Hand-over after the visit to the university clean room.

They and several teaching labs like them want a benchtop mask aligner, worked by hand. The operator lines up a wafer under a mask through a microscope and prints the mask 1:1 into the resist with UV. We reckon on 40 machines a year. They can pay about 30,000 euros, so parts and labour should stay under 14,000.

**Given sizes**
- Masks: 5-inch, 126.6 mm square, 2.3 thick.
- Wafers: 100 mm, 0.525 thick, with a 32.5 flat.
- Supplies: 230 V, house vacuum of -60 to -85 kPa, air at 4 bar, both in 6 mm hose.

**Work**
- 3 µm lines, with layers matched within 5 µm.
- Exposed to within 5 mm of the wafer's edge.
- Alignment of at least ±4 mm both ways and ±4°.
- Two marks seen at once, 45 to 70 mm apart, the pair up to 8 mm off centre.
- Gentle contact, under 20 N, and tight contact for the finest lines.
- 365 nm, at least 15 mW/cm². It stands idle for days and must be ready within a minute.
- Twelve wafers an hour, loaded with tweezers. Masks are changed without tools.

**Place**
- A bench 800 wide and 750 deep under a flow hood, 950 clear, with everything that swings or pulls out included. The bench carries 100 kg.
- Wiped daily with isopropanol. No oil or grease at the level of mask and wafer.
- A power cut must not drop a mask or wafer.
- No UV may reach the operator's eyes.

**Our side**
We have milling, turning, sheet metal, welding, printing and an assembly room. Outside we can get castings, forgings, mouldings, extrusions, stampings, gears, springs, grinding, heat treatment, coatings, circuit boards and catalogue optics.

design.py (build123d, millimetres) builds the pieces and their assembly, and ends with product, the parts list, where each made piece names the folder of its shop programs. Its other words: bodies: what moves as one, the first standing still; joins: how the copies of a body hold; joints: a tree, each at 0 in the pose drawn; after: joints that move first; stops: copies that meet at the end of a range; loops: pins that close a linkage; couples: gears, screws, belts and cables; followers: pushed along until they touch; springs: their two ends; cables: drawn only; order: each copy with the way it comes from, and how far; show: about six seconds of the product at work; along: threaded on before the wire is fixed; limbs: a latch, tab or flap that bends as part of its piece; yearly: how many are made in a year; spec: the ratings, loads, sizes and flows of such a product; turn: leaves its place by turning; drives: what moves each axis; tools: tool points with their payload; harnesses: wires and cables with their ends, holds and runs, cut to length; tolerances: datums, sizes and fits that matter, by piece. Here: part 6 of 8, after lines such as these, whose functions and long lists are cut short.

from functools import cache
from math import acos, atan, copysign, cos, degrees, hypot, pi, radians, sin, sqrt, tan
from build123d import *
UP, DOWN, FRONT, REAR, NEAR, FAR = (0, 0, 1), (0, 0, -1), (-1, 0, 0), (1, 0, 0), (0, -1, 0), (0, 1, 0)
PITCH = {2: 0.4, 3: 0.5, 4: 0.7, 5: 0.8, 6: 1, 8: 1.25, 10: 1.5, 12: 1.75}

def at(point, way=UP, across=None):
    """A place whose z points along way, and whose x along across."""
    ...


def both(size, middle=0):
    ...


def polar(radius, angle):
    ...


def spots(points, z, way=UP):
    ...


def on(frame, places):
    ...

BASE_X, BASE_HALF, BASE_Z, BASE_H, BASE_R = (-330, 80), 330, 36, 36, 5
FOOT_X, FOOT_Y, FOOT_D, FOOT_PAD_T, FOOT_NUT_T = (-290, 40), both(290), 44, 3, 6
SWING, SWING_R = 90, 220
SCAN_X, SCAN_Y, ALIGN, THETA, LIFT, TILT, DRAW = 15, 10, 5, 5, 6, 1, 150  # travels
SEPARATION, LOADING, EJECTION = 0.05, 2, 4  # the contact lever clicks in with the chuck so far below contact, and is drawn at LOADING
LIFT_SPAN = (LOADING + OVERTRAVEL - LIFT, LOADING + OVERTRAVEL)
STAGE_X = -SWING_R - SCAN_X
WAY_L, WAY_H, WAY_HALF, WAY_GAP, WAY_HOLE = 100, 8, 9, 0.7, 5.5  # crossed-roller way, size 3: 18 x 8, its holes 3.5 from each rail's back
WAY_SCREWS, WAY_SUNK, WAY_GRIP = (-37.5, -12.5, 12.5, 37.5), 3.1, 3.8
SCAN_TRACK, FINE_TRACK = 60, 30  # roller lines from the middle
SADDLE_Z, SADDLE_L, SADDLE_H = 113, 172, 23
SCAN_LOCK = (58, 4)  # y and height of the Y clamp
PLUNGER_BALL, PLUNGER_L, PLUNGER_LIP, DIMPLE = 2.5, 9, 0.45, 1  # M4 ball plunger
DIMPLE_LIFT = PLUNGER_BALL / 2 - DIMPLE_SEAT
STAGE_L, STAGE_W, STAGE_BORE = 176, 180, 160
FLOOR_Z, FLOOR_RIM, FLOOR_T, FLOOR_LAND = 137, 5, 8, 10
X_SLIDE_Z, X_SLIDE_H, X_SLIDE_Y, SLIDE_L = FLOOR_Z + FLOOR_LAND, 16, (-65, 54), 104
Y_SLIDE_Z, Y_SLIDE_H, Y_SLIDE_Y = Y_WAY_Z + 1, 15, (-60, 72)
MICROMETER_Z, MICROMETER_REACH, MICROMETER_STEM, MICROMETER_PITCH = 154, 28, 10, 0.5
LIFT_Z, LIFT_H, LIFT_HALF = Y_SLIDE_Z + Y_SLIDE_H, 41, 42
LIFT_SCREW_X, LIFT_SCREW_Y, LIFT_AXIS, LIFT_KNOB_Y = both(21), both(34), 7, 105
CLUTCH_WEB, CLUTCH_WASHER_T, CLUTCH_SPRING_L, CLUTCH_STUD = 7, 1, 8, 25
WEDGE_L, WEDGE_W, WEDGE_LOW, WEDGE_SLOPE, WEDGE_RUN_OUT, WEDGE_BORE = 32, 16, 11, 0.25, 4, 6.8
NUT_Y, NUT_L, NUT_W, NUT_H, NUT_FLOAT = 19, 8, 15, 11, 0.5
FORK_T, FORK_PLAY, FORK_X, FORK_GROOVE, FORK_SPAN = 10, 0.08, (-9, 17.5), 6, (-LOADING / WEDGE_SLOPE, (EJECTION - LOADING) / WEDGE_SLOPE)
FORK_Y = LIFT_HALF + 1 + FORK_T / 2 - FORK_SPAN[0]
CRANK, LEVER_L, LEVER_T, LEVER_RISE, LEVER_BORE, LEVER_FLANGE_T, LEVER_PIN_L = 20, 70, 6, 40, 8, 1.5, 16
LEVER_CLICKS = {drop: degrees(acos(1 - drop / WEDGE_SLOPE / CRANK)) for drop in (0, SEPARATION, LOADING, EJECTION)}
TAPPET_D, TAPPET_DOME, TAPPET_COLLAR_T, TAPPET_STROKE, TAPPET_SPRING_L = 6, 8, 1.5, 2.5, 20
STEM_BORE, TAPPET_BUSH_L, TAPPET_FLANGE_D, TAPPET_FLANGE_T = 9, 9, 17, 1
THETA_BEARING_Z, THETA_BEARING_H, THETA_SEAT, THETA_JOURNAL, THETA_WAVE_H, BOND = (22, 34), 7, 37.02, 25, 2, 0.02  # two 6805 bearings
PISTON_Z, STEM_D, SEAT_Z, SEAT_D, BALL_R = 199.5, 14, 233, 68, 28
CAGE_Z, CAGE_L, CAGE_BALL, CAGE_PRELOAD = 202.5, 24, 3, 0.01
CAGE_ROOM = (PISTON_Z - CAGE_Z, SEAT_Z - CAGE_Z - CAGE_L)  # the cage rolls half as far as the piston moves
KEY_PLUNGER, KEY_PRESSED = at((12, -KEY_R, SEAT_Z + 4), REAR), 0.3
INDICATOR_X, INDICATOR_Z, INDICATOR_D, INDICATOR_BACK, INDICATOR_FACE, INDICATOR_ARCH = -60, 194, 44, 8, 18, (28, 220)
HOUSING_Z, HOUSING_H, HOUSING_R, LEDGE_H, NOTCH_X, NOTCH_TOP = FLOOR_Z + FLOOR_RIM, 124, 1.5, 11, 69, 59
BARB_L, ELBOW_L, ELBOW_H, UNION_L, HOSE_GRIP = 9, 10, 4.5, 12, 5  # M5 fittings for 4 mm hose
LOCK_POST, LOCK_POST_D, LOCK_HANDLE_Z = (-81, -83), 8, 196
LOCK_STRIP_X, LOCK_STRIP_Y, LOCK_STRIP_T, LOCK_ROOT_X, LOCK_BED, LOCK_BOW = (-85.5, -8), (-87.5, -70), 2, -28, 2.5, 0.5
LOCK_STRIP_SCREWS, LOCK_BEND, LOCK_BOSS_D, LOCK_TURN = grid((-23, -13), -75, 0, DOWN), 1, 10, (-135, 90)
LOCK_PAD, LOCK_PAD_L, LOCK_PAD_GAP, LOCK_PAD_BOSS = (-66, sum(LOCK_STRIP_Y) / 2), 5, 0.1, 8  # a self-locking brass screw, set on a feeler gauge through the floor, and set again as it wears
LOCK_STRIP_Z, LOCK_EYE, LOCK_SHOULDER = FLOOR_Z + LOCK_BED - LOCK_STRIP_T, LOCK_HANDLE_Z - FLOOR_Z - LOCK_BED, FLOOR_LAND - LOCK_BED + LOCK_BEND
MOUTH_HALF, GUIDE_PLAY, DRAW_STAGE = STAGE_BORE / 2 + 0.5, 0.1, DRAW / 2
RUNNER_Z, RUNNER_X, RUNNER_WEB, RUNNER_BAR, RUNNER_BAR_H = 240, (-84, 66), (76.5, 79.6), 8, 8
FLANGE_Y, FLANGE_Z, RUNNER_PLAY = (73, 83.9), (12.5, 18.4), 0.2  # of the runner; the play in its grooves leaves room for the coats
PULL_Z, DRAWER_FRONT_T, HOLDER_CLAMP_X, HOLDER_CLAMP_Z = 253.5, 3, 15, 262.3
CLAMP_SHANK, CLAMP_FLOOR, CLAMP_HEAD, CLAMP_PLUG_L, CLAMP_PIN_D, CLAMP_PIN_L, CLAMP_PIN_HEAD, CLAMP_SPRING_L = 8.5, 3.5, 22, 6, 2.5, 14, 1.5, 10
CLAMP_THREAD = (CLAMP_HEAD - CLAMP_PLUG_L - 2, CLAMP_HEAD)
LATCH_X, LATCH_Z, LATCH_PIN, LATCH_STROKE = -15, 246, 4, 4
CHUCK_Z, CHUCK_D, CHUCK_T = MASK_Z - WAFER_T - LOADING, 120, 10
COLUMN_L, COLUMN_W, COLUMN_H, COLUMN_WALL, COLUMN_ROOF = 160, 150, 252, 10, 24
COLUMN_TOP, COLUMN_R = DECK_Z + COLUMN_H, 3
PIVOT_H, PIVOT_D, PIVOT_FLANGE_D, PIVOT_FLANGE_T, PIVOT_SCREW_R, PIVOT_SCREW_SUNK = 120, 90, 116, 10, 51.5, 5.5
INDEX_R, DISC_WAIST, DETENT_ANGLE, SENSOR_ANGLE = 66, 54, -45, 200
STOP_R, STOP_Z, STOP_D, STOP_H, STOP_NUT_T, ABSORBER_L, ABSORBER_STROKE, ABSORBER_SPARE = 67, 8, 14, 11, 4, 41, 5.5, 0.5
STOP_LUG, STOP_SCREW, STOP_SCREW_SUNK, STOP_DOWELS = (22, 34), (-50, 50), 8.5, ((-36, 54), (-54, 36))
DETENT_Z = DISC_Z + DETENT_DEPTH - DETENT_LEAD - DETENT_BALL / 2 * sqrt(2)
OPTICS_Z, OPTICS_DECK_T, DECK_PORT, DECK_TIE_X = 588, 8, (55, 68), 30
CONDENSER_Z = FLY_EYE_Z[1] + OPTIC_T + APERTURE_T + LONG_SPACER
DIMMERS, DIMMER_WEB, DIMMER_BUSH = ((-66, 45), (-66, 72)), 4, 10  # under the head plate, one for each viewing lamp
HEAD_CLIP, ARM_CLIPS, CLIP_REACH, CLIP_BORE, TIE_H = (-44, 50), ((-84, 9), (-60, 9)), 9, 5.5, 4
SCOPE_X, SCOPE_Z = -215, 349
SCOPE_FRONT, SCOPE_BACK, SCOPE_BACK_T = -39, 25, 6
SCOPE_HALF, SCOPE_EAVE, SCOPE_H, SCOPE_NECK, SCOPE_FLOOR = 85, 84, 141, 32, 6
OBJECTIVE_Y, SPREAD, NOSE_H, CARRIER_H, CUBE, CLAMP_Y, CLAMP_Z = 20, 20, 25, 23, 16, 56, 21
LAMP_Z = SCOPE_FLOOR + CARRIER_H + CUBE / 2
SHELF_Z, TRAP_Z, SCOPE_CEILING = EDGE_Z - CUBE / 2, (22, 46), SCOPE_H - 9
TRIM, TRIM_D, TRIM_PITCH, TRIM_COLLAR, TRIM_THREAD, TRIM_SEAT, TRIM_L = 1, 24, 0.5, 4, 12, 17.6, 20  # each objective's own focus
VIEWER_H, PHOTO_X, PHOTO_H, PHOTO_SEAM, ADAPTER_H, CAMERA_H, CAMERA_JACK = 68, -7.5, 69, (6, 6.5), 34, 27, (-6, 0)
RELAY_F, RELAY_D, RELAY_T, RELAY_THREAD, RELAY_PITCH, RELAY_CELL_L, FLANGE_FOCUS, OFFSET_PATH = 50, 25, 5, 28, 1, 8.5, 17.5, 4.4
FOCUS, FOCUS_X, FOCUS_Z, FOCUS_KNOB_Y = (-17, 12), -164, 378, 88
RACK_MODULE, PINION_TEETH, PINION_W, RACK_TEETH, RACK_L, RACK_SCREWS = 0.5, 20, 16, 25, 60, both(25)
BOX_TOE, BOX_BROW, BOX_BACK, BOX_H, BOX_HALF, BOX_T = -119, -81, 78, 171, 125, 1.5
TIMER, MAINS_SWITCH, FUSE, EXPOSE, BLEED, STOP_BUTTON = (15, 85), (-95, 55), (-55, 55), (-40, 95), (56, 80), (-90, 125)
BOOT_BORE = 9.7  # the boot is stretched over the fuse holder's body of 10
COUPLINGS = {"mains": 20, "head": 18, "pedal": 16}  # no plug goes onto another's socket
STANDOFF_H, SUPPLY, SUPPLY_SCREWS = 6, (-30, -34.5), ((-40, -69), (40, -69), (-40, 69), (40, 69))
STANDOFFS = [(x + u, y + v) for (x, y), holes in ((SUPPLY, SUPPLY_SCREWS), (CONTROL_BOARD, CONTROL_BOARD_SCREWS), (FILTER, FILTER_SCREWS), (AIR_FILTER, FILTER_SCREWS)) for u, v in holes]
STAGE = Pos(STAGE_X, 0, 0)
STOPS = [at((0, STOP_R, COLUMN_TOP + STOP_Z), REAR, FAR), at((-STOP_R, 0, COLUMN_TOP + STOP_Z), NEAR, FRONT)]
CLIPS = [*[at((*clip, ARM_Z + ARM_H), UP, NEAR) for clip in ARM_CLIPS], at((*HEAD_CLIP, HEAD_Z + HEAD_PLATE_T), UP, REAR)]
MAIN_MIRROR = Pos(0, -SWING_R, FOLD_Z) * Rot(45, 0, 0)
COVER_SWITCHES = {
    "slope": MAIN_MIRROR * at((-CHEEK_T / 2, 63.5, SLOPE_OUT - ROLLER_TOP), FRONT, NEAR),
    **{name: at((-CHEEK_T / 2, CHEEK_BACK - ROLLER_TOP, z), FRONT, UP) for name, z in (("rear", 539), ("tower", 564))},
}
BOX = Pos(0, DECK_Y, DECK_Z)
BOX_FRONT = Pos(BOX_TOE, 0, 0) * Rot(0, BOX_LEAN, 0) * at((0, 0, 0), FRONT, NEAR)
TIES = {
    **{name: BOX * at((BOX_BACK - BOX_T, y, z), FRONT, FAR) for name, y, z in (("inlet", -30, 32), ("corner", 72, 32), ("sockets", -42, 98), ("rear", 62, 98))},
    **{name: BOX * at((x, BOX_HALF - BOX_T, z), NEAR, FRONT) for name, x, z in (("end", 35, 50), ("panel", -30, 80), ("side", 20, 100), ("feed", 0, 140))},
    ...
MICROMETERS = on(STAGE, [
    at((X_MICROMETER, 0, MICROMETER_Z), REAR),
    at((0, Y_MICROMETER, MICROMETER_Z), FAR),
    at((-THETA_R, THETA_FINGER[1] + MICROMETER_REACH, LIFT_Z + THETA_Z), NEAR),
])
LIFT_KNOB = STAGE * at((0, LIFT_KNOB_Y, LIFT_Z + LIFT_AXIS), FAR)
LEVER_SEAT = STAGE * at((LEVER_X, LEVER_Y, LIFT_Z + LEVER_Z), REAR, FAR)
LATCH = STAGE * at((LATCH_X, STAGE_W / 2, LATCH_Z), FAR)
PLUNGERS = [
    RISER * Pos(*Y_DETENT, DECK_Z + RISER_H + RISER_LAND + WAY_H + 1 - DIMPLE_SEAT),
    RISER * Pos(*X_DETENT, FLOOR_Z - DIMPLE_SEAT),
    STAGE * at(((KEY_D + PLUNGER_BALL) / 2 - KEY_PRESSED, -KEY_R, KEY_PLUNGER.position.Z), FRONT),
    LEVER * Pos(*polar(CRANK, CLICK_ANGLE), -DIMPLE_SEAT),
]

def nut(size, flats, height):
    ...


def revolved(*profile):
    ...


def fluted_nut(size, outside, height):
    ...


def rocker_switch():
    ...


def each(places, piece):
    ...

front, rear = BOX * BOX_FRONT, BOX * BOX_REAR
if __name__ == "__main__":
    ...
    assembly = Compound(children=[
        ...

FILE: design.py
        front * Pos(*MAINS_SWITCH) * rocker_switch(),  # Mains switch-1
        front * Pos(*FUSE) * revolved((0, -32), (5, -32), (5, -12), (6, -12), (6, 0), (7.5, 0), (7.5, 3), (6, 3), (6, 10, 1), (0, 10)),  # Fuse holder-1
        front * Pos(*FUSE) * revolved((BOOT_BORE / 2, -14), (BOOT_BORE / 2, -30), (6, -31), (6, -44), (3.5, -50), (3.5, -52), (5, -52), (7.5, -45), (7.5, -30), (6.5, -29), (6.5, -14)),  # Fuse boot-1
        front * Pos(*EXPOSE) * revolved((0, -20), (5, -20), (5, -12), (6, -12), (6, 0), (8.5, 0), (8.5, 2), (5, 2), (5, 5, 1), (0, 5)),  # Expose button-1
        front * Pos(*BLEED) * revolved((0, -24), (5, -24), (5, -12), (6, -12), (6, 0), (8, 0), (8, 3), (2.5, 3), (2.5, 8), (7, 8), (7, 16, 1), (0, 16)),  # Bleed valve-1
        *each(on(front, spots((FUSE, EXPOSE, BLEED), -BOX_T - 6)), nut(12, 18, 6)),  # Panel nut
        front * Pos(*STOP_BUTTON) * revolved((0, -34), (10, -34), (10, -12), (11, -12), (11, 0), (14.5, 0), (14.5, 8), (9, 8), (9, 14), (16, 14), (16, 24, 6), (0, 24)),  # Stop button-1
        front * Pos(*STOP_BUTTON, -BOX_T - 6) * fluted_nut(22, 29, 6),  # Stop button nut-1
    ])


# ---- The product
GREY, LIGHT_GREY, BLACK, DARK = "#96938e paint", "#a3a29b paint", "black paint", "#1c1c1c anodised aluminium"
AL, AL_SHEET, STAINLESS, STEEL_SHEET = "aluminium 6061-T6", "aluminium 5052-H32", "stainless steel 303", "steel DC01"
HARD_STAINLESS = "stainless steel 17-4PH"  # bar that is sold aged, H1150


def made(material, finish, *names, **more):
    return {name: {"folder": name.lower().replace(" ", "_"), "material": material, "finish": finish, **more} for name in names}


def standard(kind, *names):
    return {name: {"bought": kind, **({"finish": "stainless steel"} if kind.startswith(("ISO10642", "ISO7380")) else {})} for name in names}


def unit(name, kind, material, finish, grams, *threads, **more):
    return {name: {"bought": kind, "material": material, "finish": finish, "grams": grams, **({"threads": list(threads)} if threads else {}), **more}}


def thread(male, d, pitch, z0, z1, x=0, y=0):
    return {"male": male, "d": d, "pitch": pitch, "from": [x, y, z0], "to": [x, y, z1]}


def cross_thread(d, start, end, pitch=None):
    return {"male": False, "d": d, "pitch": pitch or PITCH[d], "from": start, "to": end}


def run(name, first, last=None):
    """Copies 1 to first of a piece, or first to last."""
    return [f"{name}-{k}" for k in (range(first, last + 1) if last else range(1, first + 1))]


def one(*names):
    return [f"{name}-1" for name in names]


def point(place, z=0):
    return list((place * Pos(0, 0, z)).position)


def axis_of(place, sign=1):
    return list(Plane(place).z_dir * sign)


def put(copies, way=UP, travel=60):
    return {"put": [copies] if isinstance(copies, str) else copies, "from": list(way), "travel": travel}


def lead(copies, *moves):
    return {"put": [copies] if isinstance(copies, str) else copies, "path": [list(move) for move in moves]}


def group(name, first, *steps):
    return {"group": name, "steps": [{"put": [first]}, *steps]}


def joint(name, kind, parent, child, place, axis, span=None, **more):
    return {"name": name, "type": kind, "on": parent, "moves": child, "at": list(place), "axis": list(axis), **({"range": list(span)} if span else {}), **more}


def mouth(copy, kind, place, z=0, **more):
    return {"on": copy, "by": kind, "at": point(place, z), "out": axis_of(place), **more}


def loose_end(x, y, z, way=UP):
    return {"by": "open", "at": [x, y, z], "out": list(way)}


def clip_hold(k):
    return {"by": f"Cable clip-{k}", "at": point(CLIPS[k - 1] * Pos(CLIP_REACH, 0), CLIP_BORE / 2 + 1), "along": list(Plane(CLIPS[k - 1]).y_dir)}


def mounts(*names):
    return [f"Tie mount-{list(TIES).index(name) + 1}" for name in names]


def ties(d, *names, **more):
    """Holds for a bundle of that diameter."""
    return {name: {"tie": copy, "at": point(TIES[name], TIE_H + d / 2), "along": list(Plane(TIES[name]).x_dir), **more} for name, copy in zip(names, mounts(*names))}


def boxed(x, y, z):
    return point(BOX * Pos(x, y, z))


def staged(x, y, z):
    return point(STAGE * Pos(x, y, z))


def behind(place, depth):
    """The back of a unit in the box's wall."""
    return BOX * place * at((0, 0, -depth), DOWN, REAR)


def lugs(copy, kind, place, *pins, **more):
    return mouth(copy, kind, place, pins={str(k): point(place * Pos(*pin)) for k, pin in enumerate(pins, 1)}, **more)


def plug(board, ref, **more):
    return {"board": f"{board} board-1", "ref": ref, **more}


def earth_ring(copy, post, z, angle, **more):
    return {**mouth(copy, "ring M4", post, z, row=axis_of(post), **more), "out": list(Plane(post * Rot(0, 0, angle)).x_dir)}


def supply_forks(*ways, **more):
    """The supply's terminals are L, N, earth, two minus and two plus."""
    return lugs("Power supply-1", "fork", BOX * Pos(*SUPPLY) * Rot(0, 0, 180) * at((9.5 * (4 - sum(ways) / len(ways)), 57, STANDOFF_H + 14), FAR, FRONT), *[(9.5 * (k - sum(ways) / len(ways)), 0) for k in ways], row=list(UP), **more)


def barb_end(name, places, k, **more):
    return mouth(f"{name}-{k}", "fitting", places[k - 1], BARB_L - HOSE_GRIP, **more)


def elbow_end(name, places, k, **more):
    return mouth(f"{name}-{k}", "fitting", places[k - 1] * at((ELBOW_L - HOSE_GRIP, 0, ELBOW_H), REAR), **more)


def link(name, after, first, last, way, **more):
    return {"name": name, "after": after, "ends": {"a": first, "b": last}, "runs": [["a", *way, "b"]], **more}


def hose(name, kind, after, first, last, *way, **more):
    return link(name, after, first, last, way, cables=[{**kind, "from": "a", "to": "b"}], **more)


def bond(name, after, first, last, *way, wire="0.75 mm2", **more):
    return link(name, after, first, last, way, wires=[["PE", "a.1", "b.1", f"{wire} green-yellow"]], **more)


def flow(medium, bar, inlet, outlet, bore):
    return {"of": medium, "bar": bar, "in": point(inlet), "out": point(outlet), "bore": bore}


def held(*features):
    return {"general": "ISO 2768-mK", "features": list(features)}


def fit(where, size, ra=0.8):
    return {"at": list(where), "size": size, "ra": ra}


def levels(points, z):
    return [{"at": [x, y, z], "place": 0.02, "ra": 0.8} for x, y in points]


def fixed_ways(level):
    return run("Fixed way", 2 * level + 1, 2 * level + 2) + run("Fixed way screw", 8 * level + 1, 8 * level + 8)


def moving_ways(level):
    return run("Moving way", 2 * level + 1, 2 * level + 2) + run("Moving way screw", 8 * level + 1, 8 * level + 8)


def preload(level):
    return run("Preload screw", 4 * level + 1, 4 * level + 4)


def lay_ways(level):
    return [*[put([f"Fixed way-{k}", f"Moving way-{k}"]) for k in (2 * level + 1, 2 * level + 2)], put(fixed_ways(level)[2:])]


def micrometer(k):
    return [f"Micrometer sleeve-{k}", f"Micrometer thimble-{k}"]


def bearing(name, k):
    return [f"{name} bearing outer-{k}", f"{name} bearing inner-{k}"]


def plunger(k):
    return [f"Ball plunger-{k}", f"Plunger ball-{k}"]


def field(k):
    return [f"{name}-{k}" for name in ("Nosepiece", "Beam splitter", "Turning prism", "Clamp knob")]


SLOPE_WAY, PANEL_OUT, PANEL_IN = axis_of(MAIN_MIRROR), axis_of(BOX_FRONT), axis_of(BOX_FRONT, -1)
WAY = "crossed-roller way, size 3, 100 long"
MICROMETER = "micrometer head 13 mm, 0.5 mm a turn, 30 mm thimble, spherical tip"
REGULATOR = "constant-current regulator module 0-20 V 2 A with display, 79 x 43"
TRINOCULAR = "trinocular microscope head, 42 mm ring dovetail"
GAUGE = "compound gauge -100 to 100 kPa, 50 mm, front flange, rear push fitting"
TOGGLE = "toggle switch 250 V 6 A, M12 bush"
FAN = "fan 80 x 25 with brushless motor, 24 V 2 W, 3000 rpm"
INTERLOCK = "microswitch 20 x 10 x 6.4 with roller lever, 2.5 travel, gold contacts, 30 V 0.1 A"
PLUNGER = "ball spring plunger M8 with locking patch, 30 N"
SMALL_PLUNGER = "ball spring plunger M4 with locking patch, slotted at both ends, 10 N"
INDICATOR = "digital indicator 44 with zero key and its own cell, 10 mm travel, 0.001 mm, flat contact, M4 back"
ABSORBER = "hydraulic shock absorber M8 x 1, 6 mm stroke, 1 J, from 0.05 m/s"
VACUUM_GAUGE = "vacuum gauge -100 to 0 kPa, 40 mm, front flange, rear push fitting"
INDEX_PLUNGER = "spring index plunger M6 with knob, 4 mm pin, 4 mm stroke"
BULKHEAD = "bulkhead push fitting for 6 mm hose, M12 x 1"
MAIN_HOSE, LINE_HOSE, SOFT_HOSE = {"kind": "black PU hose 6x4", "d": 6}, {"kind": "black PU hose 4x2.5", "d": 4}, {"kind": "black silicone hose 4x2", "d": 4}
HEAD_WIRED, CHASSIS_WIRED, SHELL_WIRED, SHELL_ON = "Cable clip screw-3", "Standoff screw-1", "Mains switch-1", "Shell screw-4"
CHEEK_TIES = ("cheek", "brow", "span", "drop")
VALVE_COPIES = ["Solenoid valve-1", "Contact valve-1", "Solenoid valve-2", "Solenoid valve-3"]
ALIGN_TURN = 360 * ALIGN / MICROMETER_PITCH
THETA_TURN = 360 * 4 / MICROMETER_PITCH
LIFT_TURN, WEDGE_SPAN = [360 * rise / WEDGE_SLOPE / PITCH[6] for rise in LIFT_SPAN], [-rise / WEDGE_SLOPE for rise in LIFT_SPAN[::-1]]
LEVER_AT = {drop: LEVER_CLICKS[LOADING] - angle for drop, angle in LEVER_CLICKS.items()}
FOCUS_RATE = pi * RACK_MODULE * PINION_TEETH / 360
TRIM_TURN = 360 * TRIM / TRIM_PITCH

product = {
    "name": "laboratory mask aligner",
    "yearly": 40,
    "pieces": {
        **made("cast iron GJL-300", "#1b201e paint", "Base", threads=[thread(False, 12, 1.75, 0, BASE_H, x, y) for x in FOOT_X for y in FOOT_Y]),
        **made("free-cutting steel 11SMnPb30", "blackened steel", "Foot", threads=[thread(True, 12, 1.75, 27, 53)]),
        **made("rubber NBR", "black rubber", "Foot pad"),
        **made("stainless steel 304", "#4a403a paint", "Deck mat"),
        **made("aluminium A356", GREY, "Column", threads=[thread(False, 5, 0.5, COLUMN_H - COLUMN_ROOF, COLUMN_H, *polar(INDEX_R, SENSOR_ANGLE))]),
        **made(AL_SHEET, GREY, "Deck plate", "Sloped cover", "Knee plate", "Hood", "Hood side", "Rear cover", "Tower", "Tower back", "Tower lid", "Air baffle", "Panel frame", "Display panel", "Column cover"),
        **made(AL_SHEET, DARK, "Aperture plate"),

        **made(STEEL_SHEET, GREY, "Box shell", "Right box end", "Left box end"),
        **made("galvanised steel DX51D", "zinc steel", "Box chassis"),
        **made(AL, LIGHT_GREY, "Riser", "Focus knob"),
        **made(AL, LIGHT_GREY, "Stage housing", inside=BLACK, threads=[cross_thread(5, *[[HOLDER_CLAMP_X, y, HOLDER_CLAMP_Z - HOUSING_Z] for y in (STAGE_W / 2, MOUTH_HALF)])]),
        **made(AL, "#b9b6ad anodised aluminium", "Mask holder", "Left guide", "Right guide", "Drawer runner"),
        **made(AL_SHEET, "#b9b6ad anodised aluminium", "Drawer front"),
        **made(AL, "aluminium", "Bearing housing", "Turret hub", "Lift knob", "Manifold", "Theta spacer", "Pivot spacer"),
        **made(AL, DARK, "Saddle", threads=[cross_thread(4, [-SADDLE_L / 2, *SCAN_LOCK], [-SCAN_TRACK - WAY_HALF, *SCAN_LOCK])]),
        **made(AL, DARK, "Stage floor", threads=[thread(False, 6, 1, LOCK_BED + LOCK_BOW, FLOOR_LAND, *LOCK_POST)]),
        **made(AL, DARK, "Micrometer post", "X slide", "Y slide", "Lift body", "Theta arm", "Theta bracket", "Head plate", "Cheek", "Mirror bridge", "Fold mirror plate", "Main mirror plate",
               "Outlet plate", "Outlet rim", "Optics deck", "Short spacer", "Middle spacer", "Long spacer", "Heat sink", "Microscope arm", "Microscope back", "Prism housing", "Prism mount"),
        **made(AL, DARK, "Microscope bridge", threads=[cross_thread(10, [0, outer, LAMP_Z], [0, inner, LAMP_Z], 1) for outer, inner in zip(both(SCOPE_HALF), both(SCOPE_HALF - 4))]
               + [thread(False, RELAY_THREAD, RELAY_PITCH, SCOPE_CEILING, SCOPE_H)]),
        **made(AL, DARK, "Nosepiece", threads=[thread(False, TRIM_D, TRIM_PITCH, TRIM_COLLAR + TRIM - NOSE_H, TRIM_THREAD + 1 + TRIM - NOSE_H)]),
        **made("brass C360", "blackened brass", "Focus ring", threads=[thread(False, 20.32, 0.706, 0, 7), thread(True, TRIM_D, TRIM_PITCH, TRIM_COLLAR, TRIM_THREAD)]),
        **made(AL, DARK, "Photo tube", threads=[thread(True, 22, 1, -7, 0)]),
        **made(AL, DARK, "Camera adapter", threads=[thread(True, 25.4, 0.794, ADAPTER_H, ADAPTER_H + 4)]),
        **made(AL, DARK, "Left carrier", threads=[cross_thread(4, [SCOPE_FRONT + 5, CLAMP_Y - OBJECTIVE_Y, CLAMP_Z - SCOPE_FLOOR], [SCOPE_FRONT + 14, CLAMP_Y - OBJECTIVE_Y, CLAMP_Z - SCOPE_FLOOR])]),
        **made(AL, DARK, "Right carrier", threads=[cross_thread(4, [SCOPE_FRONT + 5, OBJECTIVE_Y - CLAMP_Y, CLAMP_Z - SCOPE_FLOOR], [SCOPE_FRONT + 14, OBJECTIVE_Y - CLAMP_Y, CLAMP_Z - SCOPE_FLOOR])]),
        **made(AL, DARK, "Lens tube", threads=[thread(False, 52, 1, CONDENSER_Z + 4 - OPTICS_Z, CONDENSER_Z + 17 - OPTICS_Z)]),
        **made(AL, DARK, "Lens ring", threads=[thread(True, 52, 1, 0, 6)]),
        **made("stainless steel 304", "stainless steel", "Index disc"),
        **made(HARD_STAINLESS, "stainless steel", "Lock strip"),
        **made("steel C45", "blackened steel", "Focus slide"),
        **made(STAINLESS, "stainless steel", "Mask clamp"),
        **made(STAINLESS, "stainless steel", "Stop bush", threads=[thread(False, 8, 1, 0, STOP_H)]),
        **made(HARD_STAINLESS, "stainless steel", "Focus pinion"),
        **made(HARD_STAINLESS, "stainless steel", "Lock post", threads=[thread(True, 6, 1, 0, LOCK_SHOULDER), cross_thread(5, *[[x, 0, LOCK_EYE] for x in both(LOCK_POST_D / 2)])]),
        **made(HARD_STAINLESS, "stainless steel", "Lock handle", threads=[thread(True, 5, 0.8, -3, LOCK_POST_D / 2)]),
        **made(HARD_STAINLESS, "stainless steel", "Scan clamp screw", threads=[thread(True, 4, 0.7, -29, 0)]),
        **made(HARD_STAINLESS, "stainless steel", "Lift screw", threads=[thread(True, 6, 1, -27, 23.5), thread(True, 5, 0.8, LIFT_KNOB_Y + CLUTCH_WEB + 3, LIFT_KNOB_Y + CLUTCH_STUD)]),
        **made("free-cutting steel 11SMnPb30", "blackened steel", "Clamp knob", threads=[thread(True, 4, 0.7, -11, 0)]),
        **made("stainless steel 420", "stainless steel", "Lift tappet"),
        **made("stainless steel 440C", "stainless steel", "Lift piston", "Theta sleeve"),
        **made("stainless steel 316L", "stainless steel", "Wafer chuck"),
        **made("tool steel O1", "steel", "X anvil", "Y anvil", "Wedge"),
        **made("bronze CuSn12", "bronze", "Wedge nut", threads=[thread(False, 6, 1, 0, NUT_L)]),
        **made("steel C45", "blackened steel", "Spindle", threads=[thread(True, 50, 1.5, -PIVOT_H - 13, -PIVOT_H)]),
        **made("bronze CuSn12", "bronze", "Tappet bush", "Neck bush", "Tail bush"),
        **made("brass C360", "brass", "Thrust fork", "Focus rack", "Focus sleeve", "Focus gib"),
        **made("silicone", "#b5523b rubber", "Contact seal"),
        **made("spring steel", "steel", "Slide spring", "Theta spring", "Clutch spring", "Mirror spring", "Focus spring"),
        **made("FR4", "green plastic", "LED board", "Control board", "Head board"),
        **made(HARD_STAINLESS, "stainless steel", "Holder clamp screw", threads=[thread(True, 5, 0.8, -CLAMP_SHANK, 0), thread(False, 8, 1.25, *CLAMP_THREAD)]),
        **made(AL, DARK, "Balance bracket"),
        **made("spring steel", "steel", "Balance spring", "Wedge spring", "Tappet spring", "Clamp spring"),
        **made(STAINLESS, "stainless steel", "Contact lever"),
        **made(AL, DARK, "Lever bracket"),
        **made("bronze CuSn12", "bronze", "Lever bush"),
        **made("stainless steel 316L", "stainless steel", "Banking pin"),
        **made("brass C360", "brass", "Clamp pin"),
        **made(AL, "aluminium", "Stop bracket", threads=[cross_thread(8, *[point(Pos(-STOP_SCREW[0], -STOP_SCREW[1], -COLUMN_TOP) * stop, -z) for z in STOP_LUG], 1) for stop in STOPS]),
        **made(AL, DARK, "Relay cell", threads=[thread(True, RELAY_THREAD, RELAY_PITCH, 1.5, RELAY_CELL_L)]),

        **standard("ISO4762 M2x10", "Interlock screw"),
        **standard("ISO4762 M3x6", "Drawer stop screw"),
        **standard("ISO4762 M3x10", "Fixed way screw"),
        **standard("ISO4762 M3x12", "Mask clamp screw", "LED screw"),
        **standard("ISO4762 M3x16", "Theta arm screw"),
        **standard("ISO4762 M3x35", "Valve screw"),
        **standard("ISO4762 M4x8", "Moving way screw"),
        **standard("ISO4762 M4x12", "Lens tube screw"),
        **standard("ISO4762 M4x16", "Housing screw", "Cheek screw", "Optics deck screw", "Lever bracket screw"),
        **standard("ISO4762 M4x20", "Theta bracket screw", "Indicator screw", "Rim screw"),
        **standard("ISO4762 M4x25", "Post screw"),
        **standard("ISO4762 M4x35", "Lift body screw", "Fan screw"),
        **standard("ISO4762 M4x40", "Prism housing screw"),
        **standard("ISO4762 M5x16", "Bearing housing screw"),
        **standard("ISO4762 M6x20", "Head plate screw"),
        **standard("ISO4762 M6x25", "Arm screw"),
        **standard("ISO4762 M6x35", "Riser screw"),
        **standard("ISO4762 M8x20", "Stop bracket screw"),
        **standard("ISO4762 M8x40", "Column screw"),
        **standard("ISO10642 M3x8", "Lock strip screw", "Panel screw"),
        **standard("ISO10642 M3x10", "Prism mount screw"),
        **standard("ISO10642 M3x12", "Sloped cover screw", "Rack screw", "Microscope back screw"),
        **standard("ISO10642 M4x12", "Anvil screw", "Outlet screw"),
        **standard("ISO10642 M4x16", "Guide screw", "Focus slide screw"),
        **standard("ISO10642 M6x30", "Index disc screw"),
        **standard("ISO7380 M3x6", "Standoff screw", "Shell screw", "Manifold screw"),
        **standard("ISO7380 M3x8", "Knee screw", "Rear cover screw", "Tower screw", "Gauge screw", "Socket screw", "Cable clip screw", "Drawer front screw", "Box end screw"),
        **standard("ISO7380 M3x12", "Head board screw"),
        **standard("ISO7380 M4x8", "Column cover screw", "Drawer pull screw"),
        **standard("ISO7380 M4x12", "Deck screw", "Chassis screw"),
        **standard("ISO7380 M4x16", "Bridge screw", "Balance screw", "Lever screw"),
        **standard("ISO7380 M4x20", "Mirror screw"),
        **standard("ISO4026 M3x8", "Preload screw"),
        **standard("ISO4026 M3x16", "Mirror lock screw", "Gib screw"),
        **standard("ISO4026 M4x6", "Stem screw"),
        **standard("ISO4026 M4x8", "Focus knob screw", "Head clamp screw"),
        **standard("ISO4026 M8x6", "Clamp plug"),
        **standard("ISO4032 M3", "Gauge nut", "Socket nut", "Gib lock nut"),
        **standard("ISO4032 M4", "Earth nut"),
        **standard("ISO10511 M4", "Earth lock nut"),
        **standard("ROD M4x30", "Earth stud"),
        **standard("STUD M4x12", "Chassis earth stud"),
        "Box end stud": {"bought": "STUD M3x6", "finish": GREY},
        **standard("ISO4035 M6", "Hose union nut"),
        **standard("ISO4035 M8x1", "Stop nut"),
        **standard("ISO4035 M12", "Foot nut"),
        **standard("ISO4035 M12x1", "Bulkhead nut", "Panel nut"),
        **standard("ISO4035 M5x0.5", "Sensor nut"),
        **standard("ISO7040 M5", "Clutch nut"),
        **standard("NYLON M5", "Clutch washer"),
        **standard("NYLON M8", "Focus washer"),
        **standard("DIN137 M3", "Cover lock washer"),
        **standard("ISO7089 M5", "Clutch nut washer"),
        **standard("ISO2338 4x20", "Key pin"),
        **standard("ISO2338 3x8", "Clocking pin"),
        **standard("ISO2338 4x10", "Sensor flag"),
        **standard("ISO2338 4x40", "Lift pin"),
        **standard("ISO2338 6x40", "Indicator finger"),
        **standard("ISO2338 4x16", "Focus stop pin", "Chuck pin", "Crank pin", "Lever stop pin"),
        **standard("ISO2338 4x8", "Theta seat pin"),
        **standard("ISO2338 6x20", "Scan stop pin", "Column dowel", "Riser dowel", "Arm dowel", "Stop dowel"),
        **standard("ISO2338 8x80", "Balance rod"),
        **standard("ORING 15x1.5", "Focus O-ring"),
        **standard("BEARING 6805", "Theta bearing outer", "Theta bearing inner"),
        **standard("BEARING 6010", "Pivot bearing outer", "Pivot bearing inner"),
        **standard("ORING 114x2.5", "Collimator O-ring"),
        **standard("GLAND M12", "Column gland"),
        **standard("CLINCH M3", "Clinch nut"),
        **standard("STANDOFF M3x6", "Standoff"),

        **unit("Fixed way", WAY, "steel", "steel", 50),
        **unit("Moving way", WAY, "steel", "steel", 45, *[thread(False, 4, 0.7, 0, 4.9, x, -WAY_HOLE) for x in WAY_SCREWS]),
        **unit("Micrometer sleeve", MICROMETER, "steel", "chrome", 30, thread(False, 6.5, MICROMETER_PITCH, -21, 10)),
        **unit("Micrometer thimble", MICROMETER, "steel", "aluminium", 55, thread(True, 6.5, MICROMETER_PITCH, -27, 27)),
        **unit("Stage barb", "barb fitting M5 for 4 mm hose", "brass", "nickel", 2, thread(True, 5, 0.8, -3.5, 0)),
        **unit("Manifold barb", "barb fitting M5 for 4 mm hose", "brass", "nickel", 2, thread(True, 5, 0.8, -3.5, 0)),
        **unit("Chuck elbow", "barb elbow M5 for 4 mm hose", "brass", "nickel", 3, thread(True, 5, 0.8, -3.5, 0)),
        **unit("Wall elbow", "barb elbow M5 for 4 mm hose", "brass", "nickel", 3, thread(True, 5, 0.8, -3.5, 0)),
        **unit("Hose union", "bulkhead barb union M6 for 4 mm hose", "brass", "nickel", 3, thread(True, 6, 1, -6, 0)),
        **unit("Head board spacer", "spacer sleeve 6 x 3.2 x 5", "brass", "nickel", 1),
        **unit("LED washer", "PTFE washer 6 x 3.2 x 0.5", "PTFE", "white plastic", 0.1),
        **unit("Gland nut", "gland lock nut M12 x 1.5", "brass", "nickel", 2, thread(False, 12, 1.5, 0, 2.8)),
        **unit("Video socket nut", "panel nut 1/2-28", "brass", "nickel", 2, thread(False, 12.7, 0.907, 0, 2.4)),
        **unit("Cable clip", "nylon P-clip 5.5", "PA6", "black plastic", 1),
        **unit("Tie mount", "self-adhesive cable tie mount 13 x 13", "PA6", "black plastic", 0.4),
        **unit("Spindle nut", "self-locking shaft nut M50 x 1.5", "steel", "steel", 140, thread(False, 50, 1.5, 0, 11)),
        **unit("Detent plunger", PLUNGER, "steel", "blackened steel", 5, thread(True, 8, 1.25, -17, 1)),
        **unit("Detent ball", PLUNGER, "steel", "steel", 0.5),
        **unit("Shock absorber", ABSORBER, "steel", "nickel", 12, thread(True, 8, 1, -ABSORBER_SPARE - ABSORBER_L, -ABSORBER_SPARE)),
        **unit("Absorber rod", ABSORBER, "stainless steel", "stainless steel", 1),
        **unit("Lock pad", "brass set screw M4 x 5, flat point, with locking patch", "brass", "brass", 0.4, thread(True, 4, 0.7, -LOCK_PAD_L, 0)),
        **unit("Ball plunger", SMALL_PLUNGER, "stainless steel", "stainless steel", 0.6, thread(True, 4, 0.7, PLUNGER_LIP - PLUNGER_L, PLUNGER_LIP)),
        **unit("Plunger ball", SMALL_PLUNGER, "acetal", "white plastic", 0.01),
        **unit("Ball cage", "ball cage 14 x 20 x 24 for stroke bearings, 3 mm steel balls", "brass", "brass", 20),
        **unit("Theta wave spring", "wave spring 36.5 x 32, 4 high when free, 60 N at 2", "spring steel", "steel", 2),
        **unit("Lift indicator", INDICATOR, "aluminium", "chrome", 55, thread(False, 4, 0.7, -INDICATOR_BACK, 5.5 - INDICATOR_BACK)),
        **unit("Indicator plunger", INDICATOR, "stainless steel", "stainless steel", 6),
        **unit("Drawer latch", INDEX_PLUNGER, "stainless steel", "stainless steel", 3, thread(True, 6, 1, -9, 0)),
        **unit("Latch pin", INDEX_PLUNGER, "stainless steel", "stainless steel", 6),
        **unit("Drawer pull", "knob 16 with M4 bush", "PA6", "black plastic", 3, thread(False, 4, 0.7, 0, 7)),
        **unit("Position sensor", "inductive proximity sensor M5, 24 V PNP, 1.5 mm, flush", "stainless steel", "stainless steel", 6, thread(True, 5, 0.5, -34, 0)),
        **unit("Interlock switch", INTERLOCK, "PBT", "black plastic", 1.6),
        **unit("Interlock lever", INTERLOCK, "stainless steel", "stainless steel", 0.3),
        **unit("Fold mirror", "UV aluminium front-surface mirror 75 x 96 x 4", "glass", "chrome", 70),
        **unit("Main mirror", "UV aluminium front-surface mirror 110 x 140 x 4", "glass", "chrome", 150),
        **unit("Collimator", "plano-convex fused silica lens 120, f 500", "glass", "clear", 170),
        **unit("Field lens", "plano-convex fused silica lens 50, f 500", "glass", "clear", 28),
        **unit("Fly-eye lens", "fused silica lens array 50, 6 x 6 cells of 5, f 22, with locating notch", "glass", "clear", 27),
        **unit("Condenser", "plano-convex fused silica lens 50, f 150", "glass", "clear", 32),
        **unit("LED lens array", "nine-cell UV lens array 50, f 10", "glass", "clear", 12),
        **unit("Thermal pad", "polyimide thermal pad 52 x 0.3, 3 W/m K", "polyimide", "grey plastic", 1.5),
        **unit("Fan frame", FAN, "PBT", "black plastic", 60),
        **unit("Fan rotor", FAN, "PBT", "black plastic", 25),
        **unit("Current regulator", REGULATOR, "ABS", "black plastic", 85),
        **unit("Regulator screen", REGULATOR, "PC", "#5d5955 plastic", 2),
        **unit("Regulator key", REGULATOR, "ABS", "#a9ad62 plastic", 0.2),
        **unit("Regulator button", REGULATOR, "ABS", "#8b8a3c plastic", 0.2),
        **unit("Regulator knob", REGULATOR, "aluminium", "aluminium", 3),
        **unit("Objective", "long-distance objective 5x, RMS thread, 45 parfocal", "brass", "chrome", 35, thread(True, 20.32, 0.706, 0, 4.5)),
        **unit("Beam splitter", "beam splitter cube 16", "glass", "clear", 10),
        **unit("Turning prism", "right-angle prism 16", "glass", "clear", 5),
        **unit("Roof prism", "knife-edge mirror prism 16", "glass", "chrome", 3),
        **unit("Tube lens", "achromatic tube lens 15, f 80", "glass", "clear", 2),
        **unit("Porro prism", "right-angle prism 25", "glass", "clear", 20),
        **unit("Relay lens", "achromatic lens 25, f 50", "glass", "clear", 6),
        **unit("Offset prism", "rhomboid prism, 15 offset", "glass", "clear", 13),
        **unit("Viewing lamp", "LED spot lamp 630 nm, 24 V 1 W, M10 x 1", "aluminium", BLACK, 10, thread(True, 10, 1, -4, 0)),
        **unit("Dimmer", "knob potentiometer 16, 1 kOhm, 1 W, M10 x 0.75 bush", "aluminium", BLACK, 5, thread(True, 10, 0.75, -DIMMER_BUSH, 0)),
        **unit("Dimmer nut", "panel nut M10 x 0.75", "brass", "nickel", 1, thread(False, 10, 0.75, 0, 2.5)),
        **unit("Trinocular head", TRINOCULAR, "aluminium", "#232323 paint", 620, thread(False, 22, 1, VIEWER_H - 9, VIEWER_H, PHOTO_X)),
        **unit("Eyepiece tube", TRINOCULAR, "aluminium", "#232323 paint", 130),
        **unit("Beam selector", TRINOCULAR, "steel", "chrome", 3),
        **unit("Eyepiece", TRINOCULAR, "aluminium", BLACK, 55),
        **unit("Adapter thumb screw", "knurled thumb screw M3 x 6", "stainless steel", "chrome", 2, thread(True, 3, 0.5, 0, 6)),
        **unit("Camera", "C-mount camera 29 x 29, 12 V 2 W over coax", "aluminium", "#2a2a28 paint", 50, thread(False, 25.4, 0.794, 0, 5)),
        **unit("Camera plug", "BNC plug with boot", "brass", "nickel", 10),
        **unit("Camera plug boot", "BNC plug with boot", "PVC", "black plastic", 3),
        **unit("Video socket", "BNC feed-through, 1/2-28", "brass", "nickel", 14, thread(True, 12.7, 0.907, -8, 0)),
        **unit("Power supply", "enclosed power supply 230 V to 24 V 100 W", "aluminium", "aluminium", 340),
        **unit("Vacuum filter", "vacuum filter 10 micron with check valve, for 6 mm hose", "PC", "white plastic", 20),
        **unit("Air filter", "clean air filter 0.01 micron for 4 mm hose", "PC", "white plastic", 20),
        **unit("Gauge", GAUGE, "steel", "chrome", 110),
        **unit("Gauge dial", GAUGE, "aluminium", "white paint", 5),
        **unit("Gauge pointer", GAUGE, "aluminium", BLACK, 0.2),
        **unit("Gauge window", GAUGE, "acrylic", "clear", 3),
        **unit("Contact gauge", VACUUM_GAUGE, "steel", "chrome", 70),
        **unit("Contact gauge dial", VACUUM_GAUGE, "aluminium", "white paint", 3),
        **unit("Contact gauge pointer", VACUUM_GAUGE, "aluminium", BLACK, 0.2),
        **unit("Contact gauge window", VACUUM_GAUGE, "acrylic", "clear", 2),
        **unit("Gauge fitting", "push fitting M10 x 1 for 4 mm hose", "brass", "nickel", 10, thread(True, 10, 1, -7, 0)),
        **unit("Restrictor", "orifice screw M3 x 3, 0.4 bore", "brass", "brass", 0.1, thread(True, 3, 0.5, -3, 0)),
        **unit("Solenoid valve", "3/2 solenoid valve for vacuum, normally open, manifold mount, 24 V 2 W", "PBT", "black plastic", 45),
        **unit("Contact valve", "3/2 solenoid valve for vacuum, normally closed, manifold mount, 24 V 2 W", "PBT", "black plastic", 45),
        **unit("Gallery fitting", "push fitting M10 x 1 for 6 mm hose", "brass", "nickel", 10, thread(True, 10, 1, -7, 0)),
        **unit("Vent filter", "sintered bronze vent filter M5", "brass", "bronze", 2, thread(True, 5, 0.8, -3.5, 0)),
        **unit("Gallery plug", "socket plug M10 x 1", "brass", "brass", 3, thread(True, 10, 1, -7, 0)),
        **unit("Toggle switch", TOGGLE, "brass", "nickel", 14, thread(True, 12, 0.75, -BOX_T, 4.5)),
        **unit("Toggle lever", TOGGLE, "brass", "chrome", 2),
        **unit("Toggle nut", "panel nut M12 x 0.75", "brass", "nickel", 2, thread(False, 12, 0.75, 0, 2.5)),
        **unit("Mains inlet", "round flange inlet, 3 pins with leading earth, M20 x 1 coupling, 250 V 5 A", "zinc", "nickel", 24, thread(True, COUPLINGS["mains"], 1, 4, 14)),
        **unit("Socket", "round flange socket, 5 sleeves, M18 x 1 coupling, 60 V 5 A", "zinc", "nickel", 22, thread(True, COUPLINGS["head"], 1, 4, 14)),
        **unit("Pedal socket", "round flange socket, 2 sleeves, M16 x 1 coupling, 60 V 5 A", "zinc", "nickel", 20, thread(True, COUPLINGS["pedal"], 1, 4, 14)),
        **unit("Mains plug", "round cord connector, 3 shrouded sleeves, M20 x 1 coupling, 250 V 5 A", "zinc", "nickel", 40, thread(False, COUPLINGS["mains"], 1, 0, 8)),
        **unit("Signal plug", "round plug, 5 pins, M18 x 1 coupling, with cable clamp", "zinc", "nickel", 30, thread(False, COUPLINGS["head"], 1, 0, 8)),
        **unit("Pedal plug", "round plug, 2 pins, M16 x 1 coupling, with cable clamp", "zinc", "nickel", 30, thread(False, COUPLINGS["pedal"], 1, 0, 8)),
        **unit("Air regulator", "panel air regulator 5 to 100 kPa, rear push fittings and gauge port", "aluminium", "black plastic", 120, thread(True, 28, 1.5, -BOX_T, 9)),
        **unit("Air regulator nut", "panel nut M28 x 1.5", "aluminium", "#a3203a paint", 6, thread(False, 28, 1.5, 0, 8)),
        **unit("Bulkhead", BULKHEAD, "brass", "brass", 22, thread(True, 12, 1, -16, 0)),
        **unit("Bulkhead collet", BULKHEAD, "acetal", "#2f3a9e plastic", 1),
        **unit("Timer", "digital timer 48 x 48, 24 V, 0.1 to 999.9 s", "ABS", "black plastic", 110),
        **unit("Mains switch", "snap-in rocker switch, two poles, 250 V 6 A", "PA6", "black plastic", 5),
        **unit("Fuse holder", "panel fuse holder 5 x 20 with fuse T2A 250 V", "PA6", "black plastic", 7, thread(True, 12, 1, -12, 0)),
        **unit("Fuse boot", "insulating boot for 5 x 20 fuse holders, 250 V", "silicone", "black rubber", 2),
        **unit("Expose button", "push button 12 mm, 24 V 2 A", "PA6", "green plastic", 6, thread(True, 12, 1, -12, 0)),
        **unit("Bleed valve", "panel needle valve for 4 mm hose", "brass", "nickel", 25, thread(True, 12, 1, -12, 0)),
        **unit("Stop button", "emergency stop button 22 mm, two break contacts, 250 V 6 A", "PA6", "red plastic", 35, thread(True, 22, 1, -12, 0)),
        **unit("Stop button nut", "panel nut M22 x 1", "PA6", "black plastic", 2, thread(False, 22, 1, 0, 6)),
    },
    "bodies": {
        "frame": one("Base"),
        "saddle": one("Saddle", "Scan clamp screw") + ["Ball plunger-2"] + moving_ways(0) + fixed_ways(1) + preload(0) + preload(1),
        "stage": one("Stage floor", "Scan stop pin", "Micrometer post", "Micrometer sleeve", "Stem screw", "Stage housing", "Holder clamp screw", "Clamp pin", "Clamp spring", "Clamp plug", "Drawer latch", "Slide spring", "Lock strip", "Lock pad") + run("Wall elbow", 6)
        + run("Lock strip screw", 2) + run("Post screw", 2) + run("Housing screw", 4) + moving_ways(1) + fixed_ways(2),
        "scan lever": one("Lock post", "Lock handle"),
        "x slide": one("X slide", "X anvil", "Anvil screw") + ["Micrometer sleeve-2", "Stem screw-2", "Slide spring-2"] + moving_ways(2) + fixed_ways(3) + preload(2),
        "y slide": one("Y slide", "Y anvil", "Lift body", "Lever bracket", "Lever stop pin", "Lever bush", "Lever screw", "Theta bracket", "Theta spring", "Theta spacer", "Theta wave spring", "Neck bush", "Tail bush", "Wedge spring", "Lift indicator", "Indicator screw")
        + ["Anvil screw-2", "Micrometer sleeve-3", "Stem screw-3"] + moving_ways(3) + preload(3) + run("Lift body screw", 4) + run("Lever bracket screw", 2) + run("Theta bracket screw", 2) + run("Theta bearing outer", 2),
        "x thimble": ["Micrometer thimble-1"],
        "y thimble": ["Micrometer thimble-2"],
        "theta thimble": ["Micrometer thimble-3"],
        "lever": one("Contact lever", "Crank pin") + ["Ball plunger-4"],
        "fork": one("Thrust fork"),
        "lift screw": one("Lift screw", "Clutch spring", "Clutch nut washer", "Clutch nut") + run("Clutch washer", 2),
        "knob": one("Lift knob"),
        "wedge": one("Wedge", "Wedge nut"),
        "theta rotor": one("Theta sleeve", "Theta arm", "Theta arm screw", "Key pin", "Theta seat pin") + run("Theta bearing inner", 2) + run("Lift pin", 3),
        "piston": one("Lift piston", "Tappet bush", "Tappet spring", "Indicator finger", "Stage barb") + ["Ball plunger-3"],
        "tappet": one("Lift tappet"),
        "cage": one("Ball cage"),
        "indicator": one("Indicator plunger"),
        **{f"ball {k}": [f"Plunger ball-{k}"] for k in range(1, 5)},
        **{f"rod {k}": [f"Absorber rod-{k}"] for k in (1, 2)},
        "chuck": one("Wafer chuck", "Contact seal", "Chuck pin") + run("Chuck elbow", 2) + run("Banking pin", 3),
        "runner": one("Drawer runner"),
        "latch": one("Latch pin"),
        "holder": one("Mask holder", "Left guide", "Right guide", "Mask clamp", "Mask clamp screw", "Drawer front", "Drawer pull", "Drawer pull screw") + ["Stage barb-2"]
        + run("Guide screw", 4) + run("Drawer stop screw", 2) + run("Drawer front screw", 2),
        "detent": one("Detent ball"),
        "turret": one("Spindle", "Spindle nut", "Pivot spacer", "Index disc", "Sensor flag", "Turret hub", "Head plate", "Mirror bridge", "Fold mirror plate", "Fold mirror", "Main mirror plate", "Main mirror", "Outlet plate", "Outlet rim",
                      "Collimator", "Collimator O-ring", "Knee plate", "Optics deck", "Lens tube", "Field lens", "Short spacer", "Middle spacer", "Aperture plate", "Long spacer", "Condenser", "Lens ring", "Heat sink", "Thermal pad", "LED board", "LED lens array", "Fan frame",
                      "Hood", "Sloped cover", "Tower", "Tower back", "Tower lid", "Panel frame", "Display panel", "Current regulator", "Regulator screen", "Regulator button", "Regulator knob",
                      "Microscope arm", "Focus stop pin", "Focus gib", "Balance spring", "Head board", "Air baffle") + mounts("sensor", "lamps", "dimmers", *CHEEK_TIES, "low", "high", "coax")
        + [copy for name, count in (("Pivot bearing inner", 2), ("Index disc screw", 4), ("Head plate screw", 4), ("Cheek", 2), ("Cheek screw", 6), ("Bridge screw", 4), ("Mirror spring", 6), ("Mirror screw", 6),
                                    ("Outlet screw", 4), ("Rim screw", 4), ("Knee screw", 4), ("Optics deck screw", 4), ("Lens tube screw", 8), ("Fly-eye lens", 2), ("Clocking pin", 2), ("LED screw", 3), ("LED washer", 3), ("Fan screw", 4),
                                    ("Hood side", 2), ("Rear cover", 2), ("Sloped cover screw", 4), ("Rear cover screw", 4), ("Tower screw", 5), ("Panel screw", 4), ("Regulator key", 3), ("Focus sleeve", 2),
                                    ("Arm screw", 4), ("Focus washer", 2), ("Focus spring", 2), ("Head board spacer", 4), ("Head board screw", 4), ("Cable clip", 3), ("Cable clip screw", 3),
                                    ("Dimmer", 2), ("Dimmer nut", 2), ("Arm dowel", 2), ("Gib screw", 3), ("Gib lock nut", 3), ("Mirror lock screw", 6), ("Interlock switch", 3), ("Interlock screw", 6), ("Cover lock washer", 13)) for copy in run(name, count)],
        "fan rotor": one("Fan rotor"),
        "focus shaft": one("Focus pinion") + run("Focus knob", 2) + run("Focus knob screw", 2),
        "microscope": one("Microscope bridge", "Microscope back", "Focus slide", "Focus rack", "Roof prism", "Relay cell", "Relay lens", "Prism housing", "Offset prism", "Trinocular head", "Head clamp screw", "Beam selector",
                          "Photo tube", "Camera adapter", "Adapter thumb screw", "Camera", "Camera plug", "Camera plug boot", "Balance bracket", "Balance rod")
        + run("Balance screw", 2) + run("Focus slide screw", 4) + run("Rack screw", 2) + run("Microscope back screw", 4) + run("Viewing lamp", 2) + run("Prism housing screw", 4) + run("Eyepiece tube", 2) + run("Eyepiece", 2)
        + run("Prism mount", 2) + run("Prism mount screw", 4) + run("Tube lens", 2) + run("Porro prism", 2),
        "left field": one("Left carrier") + field(1),
        "right field": one("Right carrier") + field(2),
        **{f"{side} ring": [f"{name}-{k}" for name in ("Focus ring", "Focus O-ring", "Objective")] for k, side in enumerate(("left", "right"), 1)},
        **{f"toggle {k}": [f"Toggle lever-{k}"] for k in range(1, 5)},
        **{f"{name} lever": [f"Interlock lever-{k}"] for k, name in enumerate(COVER_SWITCHES, 1)},
    },
    "joins": [
        *[[f"Foot pad-{k}", f"Foot-{k}", "glue"] for k in range(1, 5)],
        *[[pin, "Base-1", "press"] for pin in run("Column dowel", 2) + run("Riser dowel", 2)],
        *[[pin, "Turret hub-1", "press"] for pin in run("Arm dowel", 2)],
        *[[pin, "Column-1", "press"] for pin in run("Stop dowel", 2)],
        ["Scan stop pin-1", "Stage floor-1", "press"],
        ["Crank pin-1", "Contact lever-1", "press"],
        ["Lever stop pin-1", "Lever bracket-1", "press"],
        ["Theta arm-1", "Theta sleeve-1", "clamp"],
        *[[pin, "Theta arm-1", "press"] for pin in one("Key pin", "Theta seat pin") + run("Lift pin", 3)],
        *[[copy, "Lift body-1", "press"] for copy in one("Neck bush", "Tail bush")],
        ["Indicator finger-1", "Lift piston-1", "press"],
        ["Sensor flag-1", "Index disc-1", "press"],
        *[[pin, "Lens tube-1", "press"] for pin in run("Clocking pin", 2)],
        ["Chuck pin-1", "Wafer chuck-1", "press"],
        *[[pin, "Wafer chuck-1", "glue"] for pin in run("Banking pin", 3)],
        ["Contact seal-1", "Wafer chuck-1", "glue"],
        *[[copy, seat, "press"] for name, seat in (("Pivot bearing outer", "Bearing housing-1"), ("Focus sleeve", "Microscope arm-1")) for copy in run(name, 2)],
        # The thin theta bearings slide into place, and are bonded with retaining compound under their spring's preload
        *[[copy, seat, "glue"] for name, seat in (("Theta bearing outer", "Lift body-1"), ("Theta bearing inner", "Theta sleeve-1")) for copy in run(name, 2)],
        # Mirrors lie on pads of silicone, the tappet's bush and the nosepieces take retaining compound, and the microscope's glass is cemented
        ["Tappet bush-1", "Lift piston-1", "glue"],
        ["Fold mirror-1", "Fold mirror plate-1", "glue"],
        ["Main mirror-1", "Main mirror plate-1", "glue"],
        *[join for k, carrier in ((1, "Left carrier-1"), (2, "Right carrier-1")) for join in ([f"Nosepiece-{k}", carrier, "glue"], [f"Beam splitter-{k}", carrier, "glue"], [f"Turning prism-{k}", f"Beam splitter-{k}", "glue"])],
        ["Roof prism-1", "Microscope bridge-1", "glue"],
        *[[f"{name}-{k}", f"Prism mount-{k}", "glue"] for name in ("Tube lens", "Porro prism") for k in (1, 2)],
        ["Relay lens-1", "Relay cell-1", "glue"],
        ["Offset prism-1", "Prism housing-1", "glue"],
        ["Focus stop pin-1", "Microscope arm-1", "press"],
        ["Balance rod-1", "Balance bracket-1", "press"],
        ["Camera plug-1", "Camera-1", "press"],  # a BNC bayonet
        # TIG seams, ground flush before the powder coat
        *[[side, "Hood-1", "weld"] for side in run("Hood side", 2)],
        ["Rear cover-2", "Rear cover-1", "weld"],
        *[[copy, "Tower-1", "weld"] for copy in one("Tower back", "Tower lid", "Air baffle", "Panel frame")],
        ["Left box end-1", "Box shell-1", "weld"],
        # Self-clinching: the sheet flows into their grooves as they are pressed in
        *[[copy, "Box chassis-1", "press"] for copy in run("Clinch nut", 4) + run("Standoff", len(STANDOFFS)) + one("Chassis earth stud")],
        *[[copy, "Box shell-1", "press"] for copy in run("Clinch nut", 5, 6) + run("Box end stud", 2)],
        *[[copy, wall, "glue"] for wall, names in (("Box shell-1", ("inlet", "corner", "sockets", "rear", "upper", "lower", "toggles", "hoses")), ("Left box end-1", ("end", "panel", "side", "feed")),
                                                   ("Column-1", ["column"]), ("Head plate-1", ("sensor", "lamps", "dimmers")), ("Cheek-2", CHEEK_TIES), ("Lens tube-1", ("low", "high")), ("Rear cover-1", ["coax"]), ("Power supply-1", ("supply", "mains")), ("Box chassis-1", ["bond"])) for copy in mounts(*names)],
        ["Current regulator-1", "Display panel-1", "snap"],
        ["Fuse boot-1", "Fuse holder-1", "press"],
        ["Timer-1", "Box shell-1", "snap"],
        ["Mains switch-1", "Box shell-1", "snap"],
    ],
    "joints": [
        joint("swing", "hinge", "frame", "turret", (0, 0, COLUMN_TOP - 8), UP, (-SWING, 0), holds_by=["Detent ball-1", "Index disc-1"]),
        joint("detent", "slide", "frame", "detent", (*polar(INDEX_R, DETENT_ANGLE), DETENT_Z), UP, (-1, 0)),
        *[joint(f"absorber {k}", "slide", "frame", f"rod {k}", point(stop, -8), axis_of(stop), span) for k, stop, span in zip((1, 2), STOPS, ((0, ABSORBER_STROKE), (-ABSORBER_STROKE, 0)))],
        joint("scan y", "slide", "frame", "saddle", (-SWING_R, 0, SADDLE_Z), FAR, both(SCAN_Y), holds_by=["Scan clamp screw-1", "Riser-1"]),
        joint("scan x", "slide", "saddle", "stage", (STAGE_X, 0, FLOOR_Z), REAR, (0, 2 * SCAN_X), holds_by=["Lock pad-1", "Saddle-1"]),
        joint("scan lock", "screw", "stage", "scan lever", point(STAGE * Pos(*LOCK_POST, HOUSING_Z)), UP, LOCK_TURN, pitch=PITCH[6]),
        *[joint(f"{name} micrometer", "screw", parent, f"{name} thimble", point(place), axis_of(place), both(turn), pitch=MICROMETER_PITCH)
          for name, parent, place, turn in zip(("x", "y", "theta"), ("stage", "x slide", "y slide"), MICROMETERS, (ALIGN_TURN, ALIGN_TURN, THETA_TURN))],
        joint("align x", "slide", "stage", "x slide", (STAGE_X, 0, X_SLIDE_Z), REAR, both(ALIGN)),
        joint("align y", "slide", "x slide", "y slide", (STAGE_X, 0, Y_SLIDE_Z), FAR, both(ALIGN)),
        joint("theta", "hinge", "y slide", "theta rotor", (STAGE_X, 0, LIFT_Z + THETA_BEARING_Z[1]), UP, both(THETA + 0.5)),
        joint("contact lever", "hinge", "y slide", "lever", point(LEVER_SEAT, -LEVER_T / 2), REAR, (LEVER_AT[EJECTION], LEVER_AT[0]), holds_by=["Plunger ball-4", "Lever bracket-1"]),
        joint("fork", "slide", "y slide", "fork", (STAGE_X, FORK_Y, LIFT_Z + LIFT_AXIS), FAR, FORK_SPAN),
        joint("lift knob", "hinge", "fork", "lift screw", (STAGE_X, FORK_Y, LIFT_Z + LIFT_AXIS), FAR, LIFT_TURN),
        joint("slip clutch", "hinge", "lift screw", "knob", point(LIFT_KNOB, CLUTCH_WEB / 2), FAR, holds_by=["Clutch washer-2", "Lift knob-1"]),
        joint("wedge", "slide", "fork", "wedge", (STAGE_X, 0, LIFT_Z + LIFT_AXIS), FAR, WEDGE_SPAN),
        joint("lift", "slide", "theta rotor", "piston", (STAGE_X, 0, SEAT_Z - 15), UP, LIFT_SPAN),
        joint("tappet", "slide", "piston", "tappet", (STAGE_X, 0, PISTON_Z + TAPPET_BUSH_L / 2), UP, (0, TAPPET_STROKE), after={"lift knob": LIFT_TURN[1]}),
        joint("cage", "slide", "piston", "cage", (STAGE_X, 0, CAGE_Z + CAGE_L / 2), UP, CAGE_ROOM, holds_by=["Ball cage-1", "Theta sleeve-1"]),
        joint("indicator", "slide", "y slide", "indicator", staged(INDICATOR_X, 0, INDICATOR_Z + INDICATOR_D / 2), UP, LIFT_SPAN),

        *[joint(name, "slide", parent, f"ball {k}", point(PLUNGERS[k - 1]), axis_of(PLUNGERS[k - 1]), span)
          for k, (name, parent, span) in enumerate((("y detent", "frame", (-0.6, 0)), ("x detent", "saddle", (0, DIMPLE_LIFT)), ("key plunger", "piston", (-KEY_PRESSED, 0)), ("lever detent", "lever", (-0.6, 0))), 1)],
        joint("level", "ball", "piston", "chuck", (STAGE_X, 0, CHUCK_Z), UP, {}, range={"tilt": both(TILT), "lean": both(TILT), "turn": both(TILT)}, lifts_off=True),
        joint("drawer runner", "slide", "stage", "runner", (STAGE_X, 0, RUNNER_Z + FLANGE_Z[0]), FRONT, (0, DRAW_STAGE)),
        joint("mask drawer", "slide", "runner", "holder", (STAGE_X, 0, RUNNER_Z + FLANGE_Z[1]), FRONT, (0, DRAW_STAGE), holds_by=["Clamp pin-1", "Left guide-1"]),
        joint("drawer latch", "slide", "stage", "latch", point(LATCH), FAR, (0, LATCH_STROKE)),
        joint("focus knob", "hinge", "turret", "focus shaft", (FOCUS_X, 0, FOCUS_Z), FAR, [z / FOCUS_RATE for z in FOCUS], holds_by=["Focus washer-1", "Focus knob-1"]),
        joint("focus", "slide", "turret", "microscope", (FOCUS_X - 15, 0, FOCUS_Z), UP, FOCUS),
        joint("left objective", "slide", "microscope", "left field", (SCOPE_X, OBJECTIVE_Y, SCOPE_Z + CLAMP_Z), FAR, (0, SPREAD), holds_by=["Clamp knob-1", "Microscope bridge-1"]),
        joint("right objective", "slide", "microscope", "right field", (SCOPE_X, -OBJECTIVE_Y, SCOPE_Z + CLAMP_Z), NEAR, (0, SPREAD), holds_by=["Clamp knob-2", "Microscope bridge-1"]),
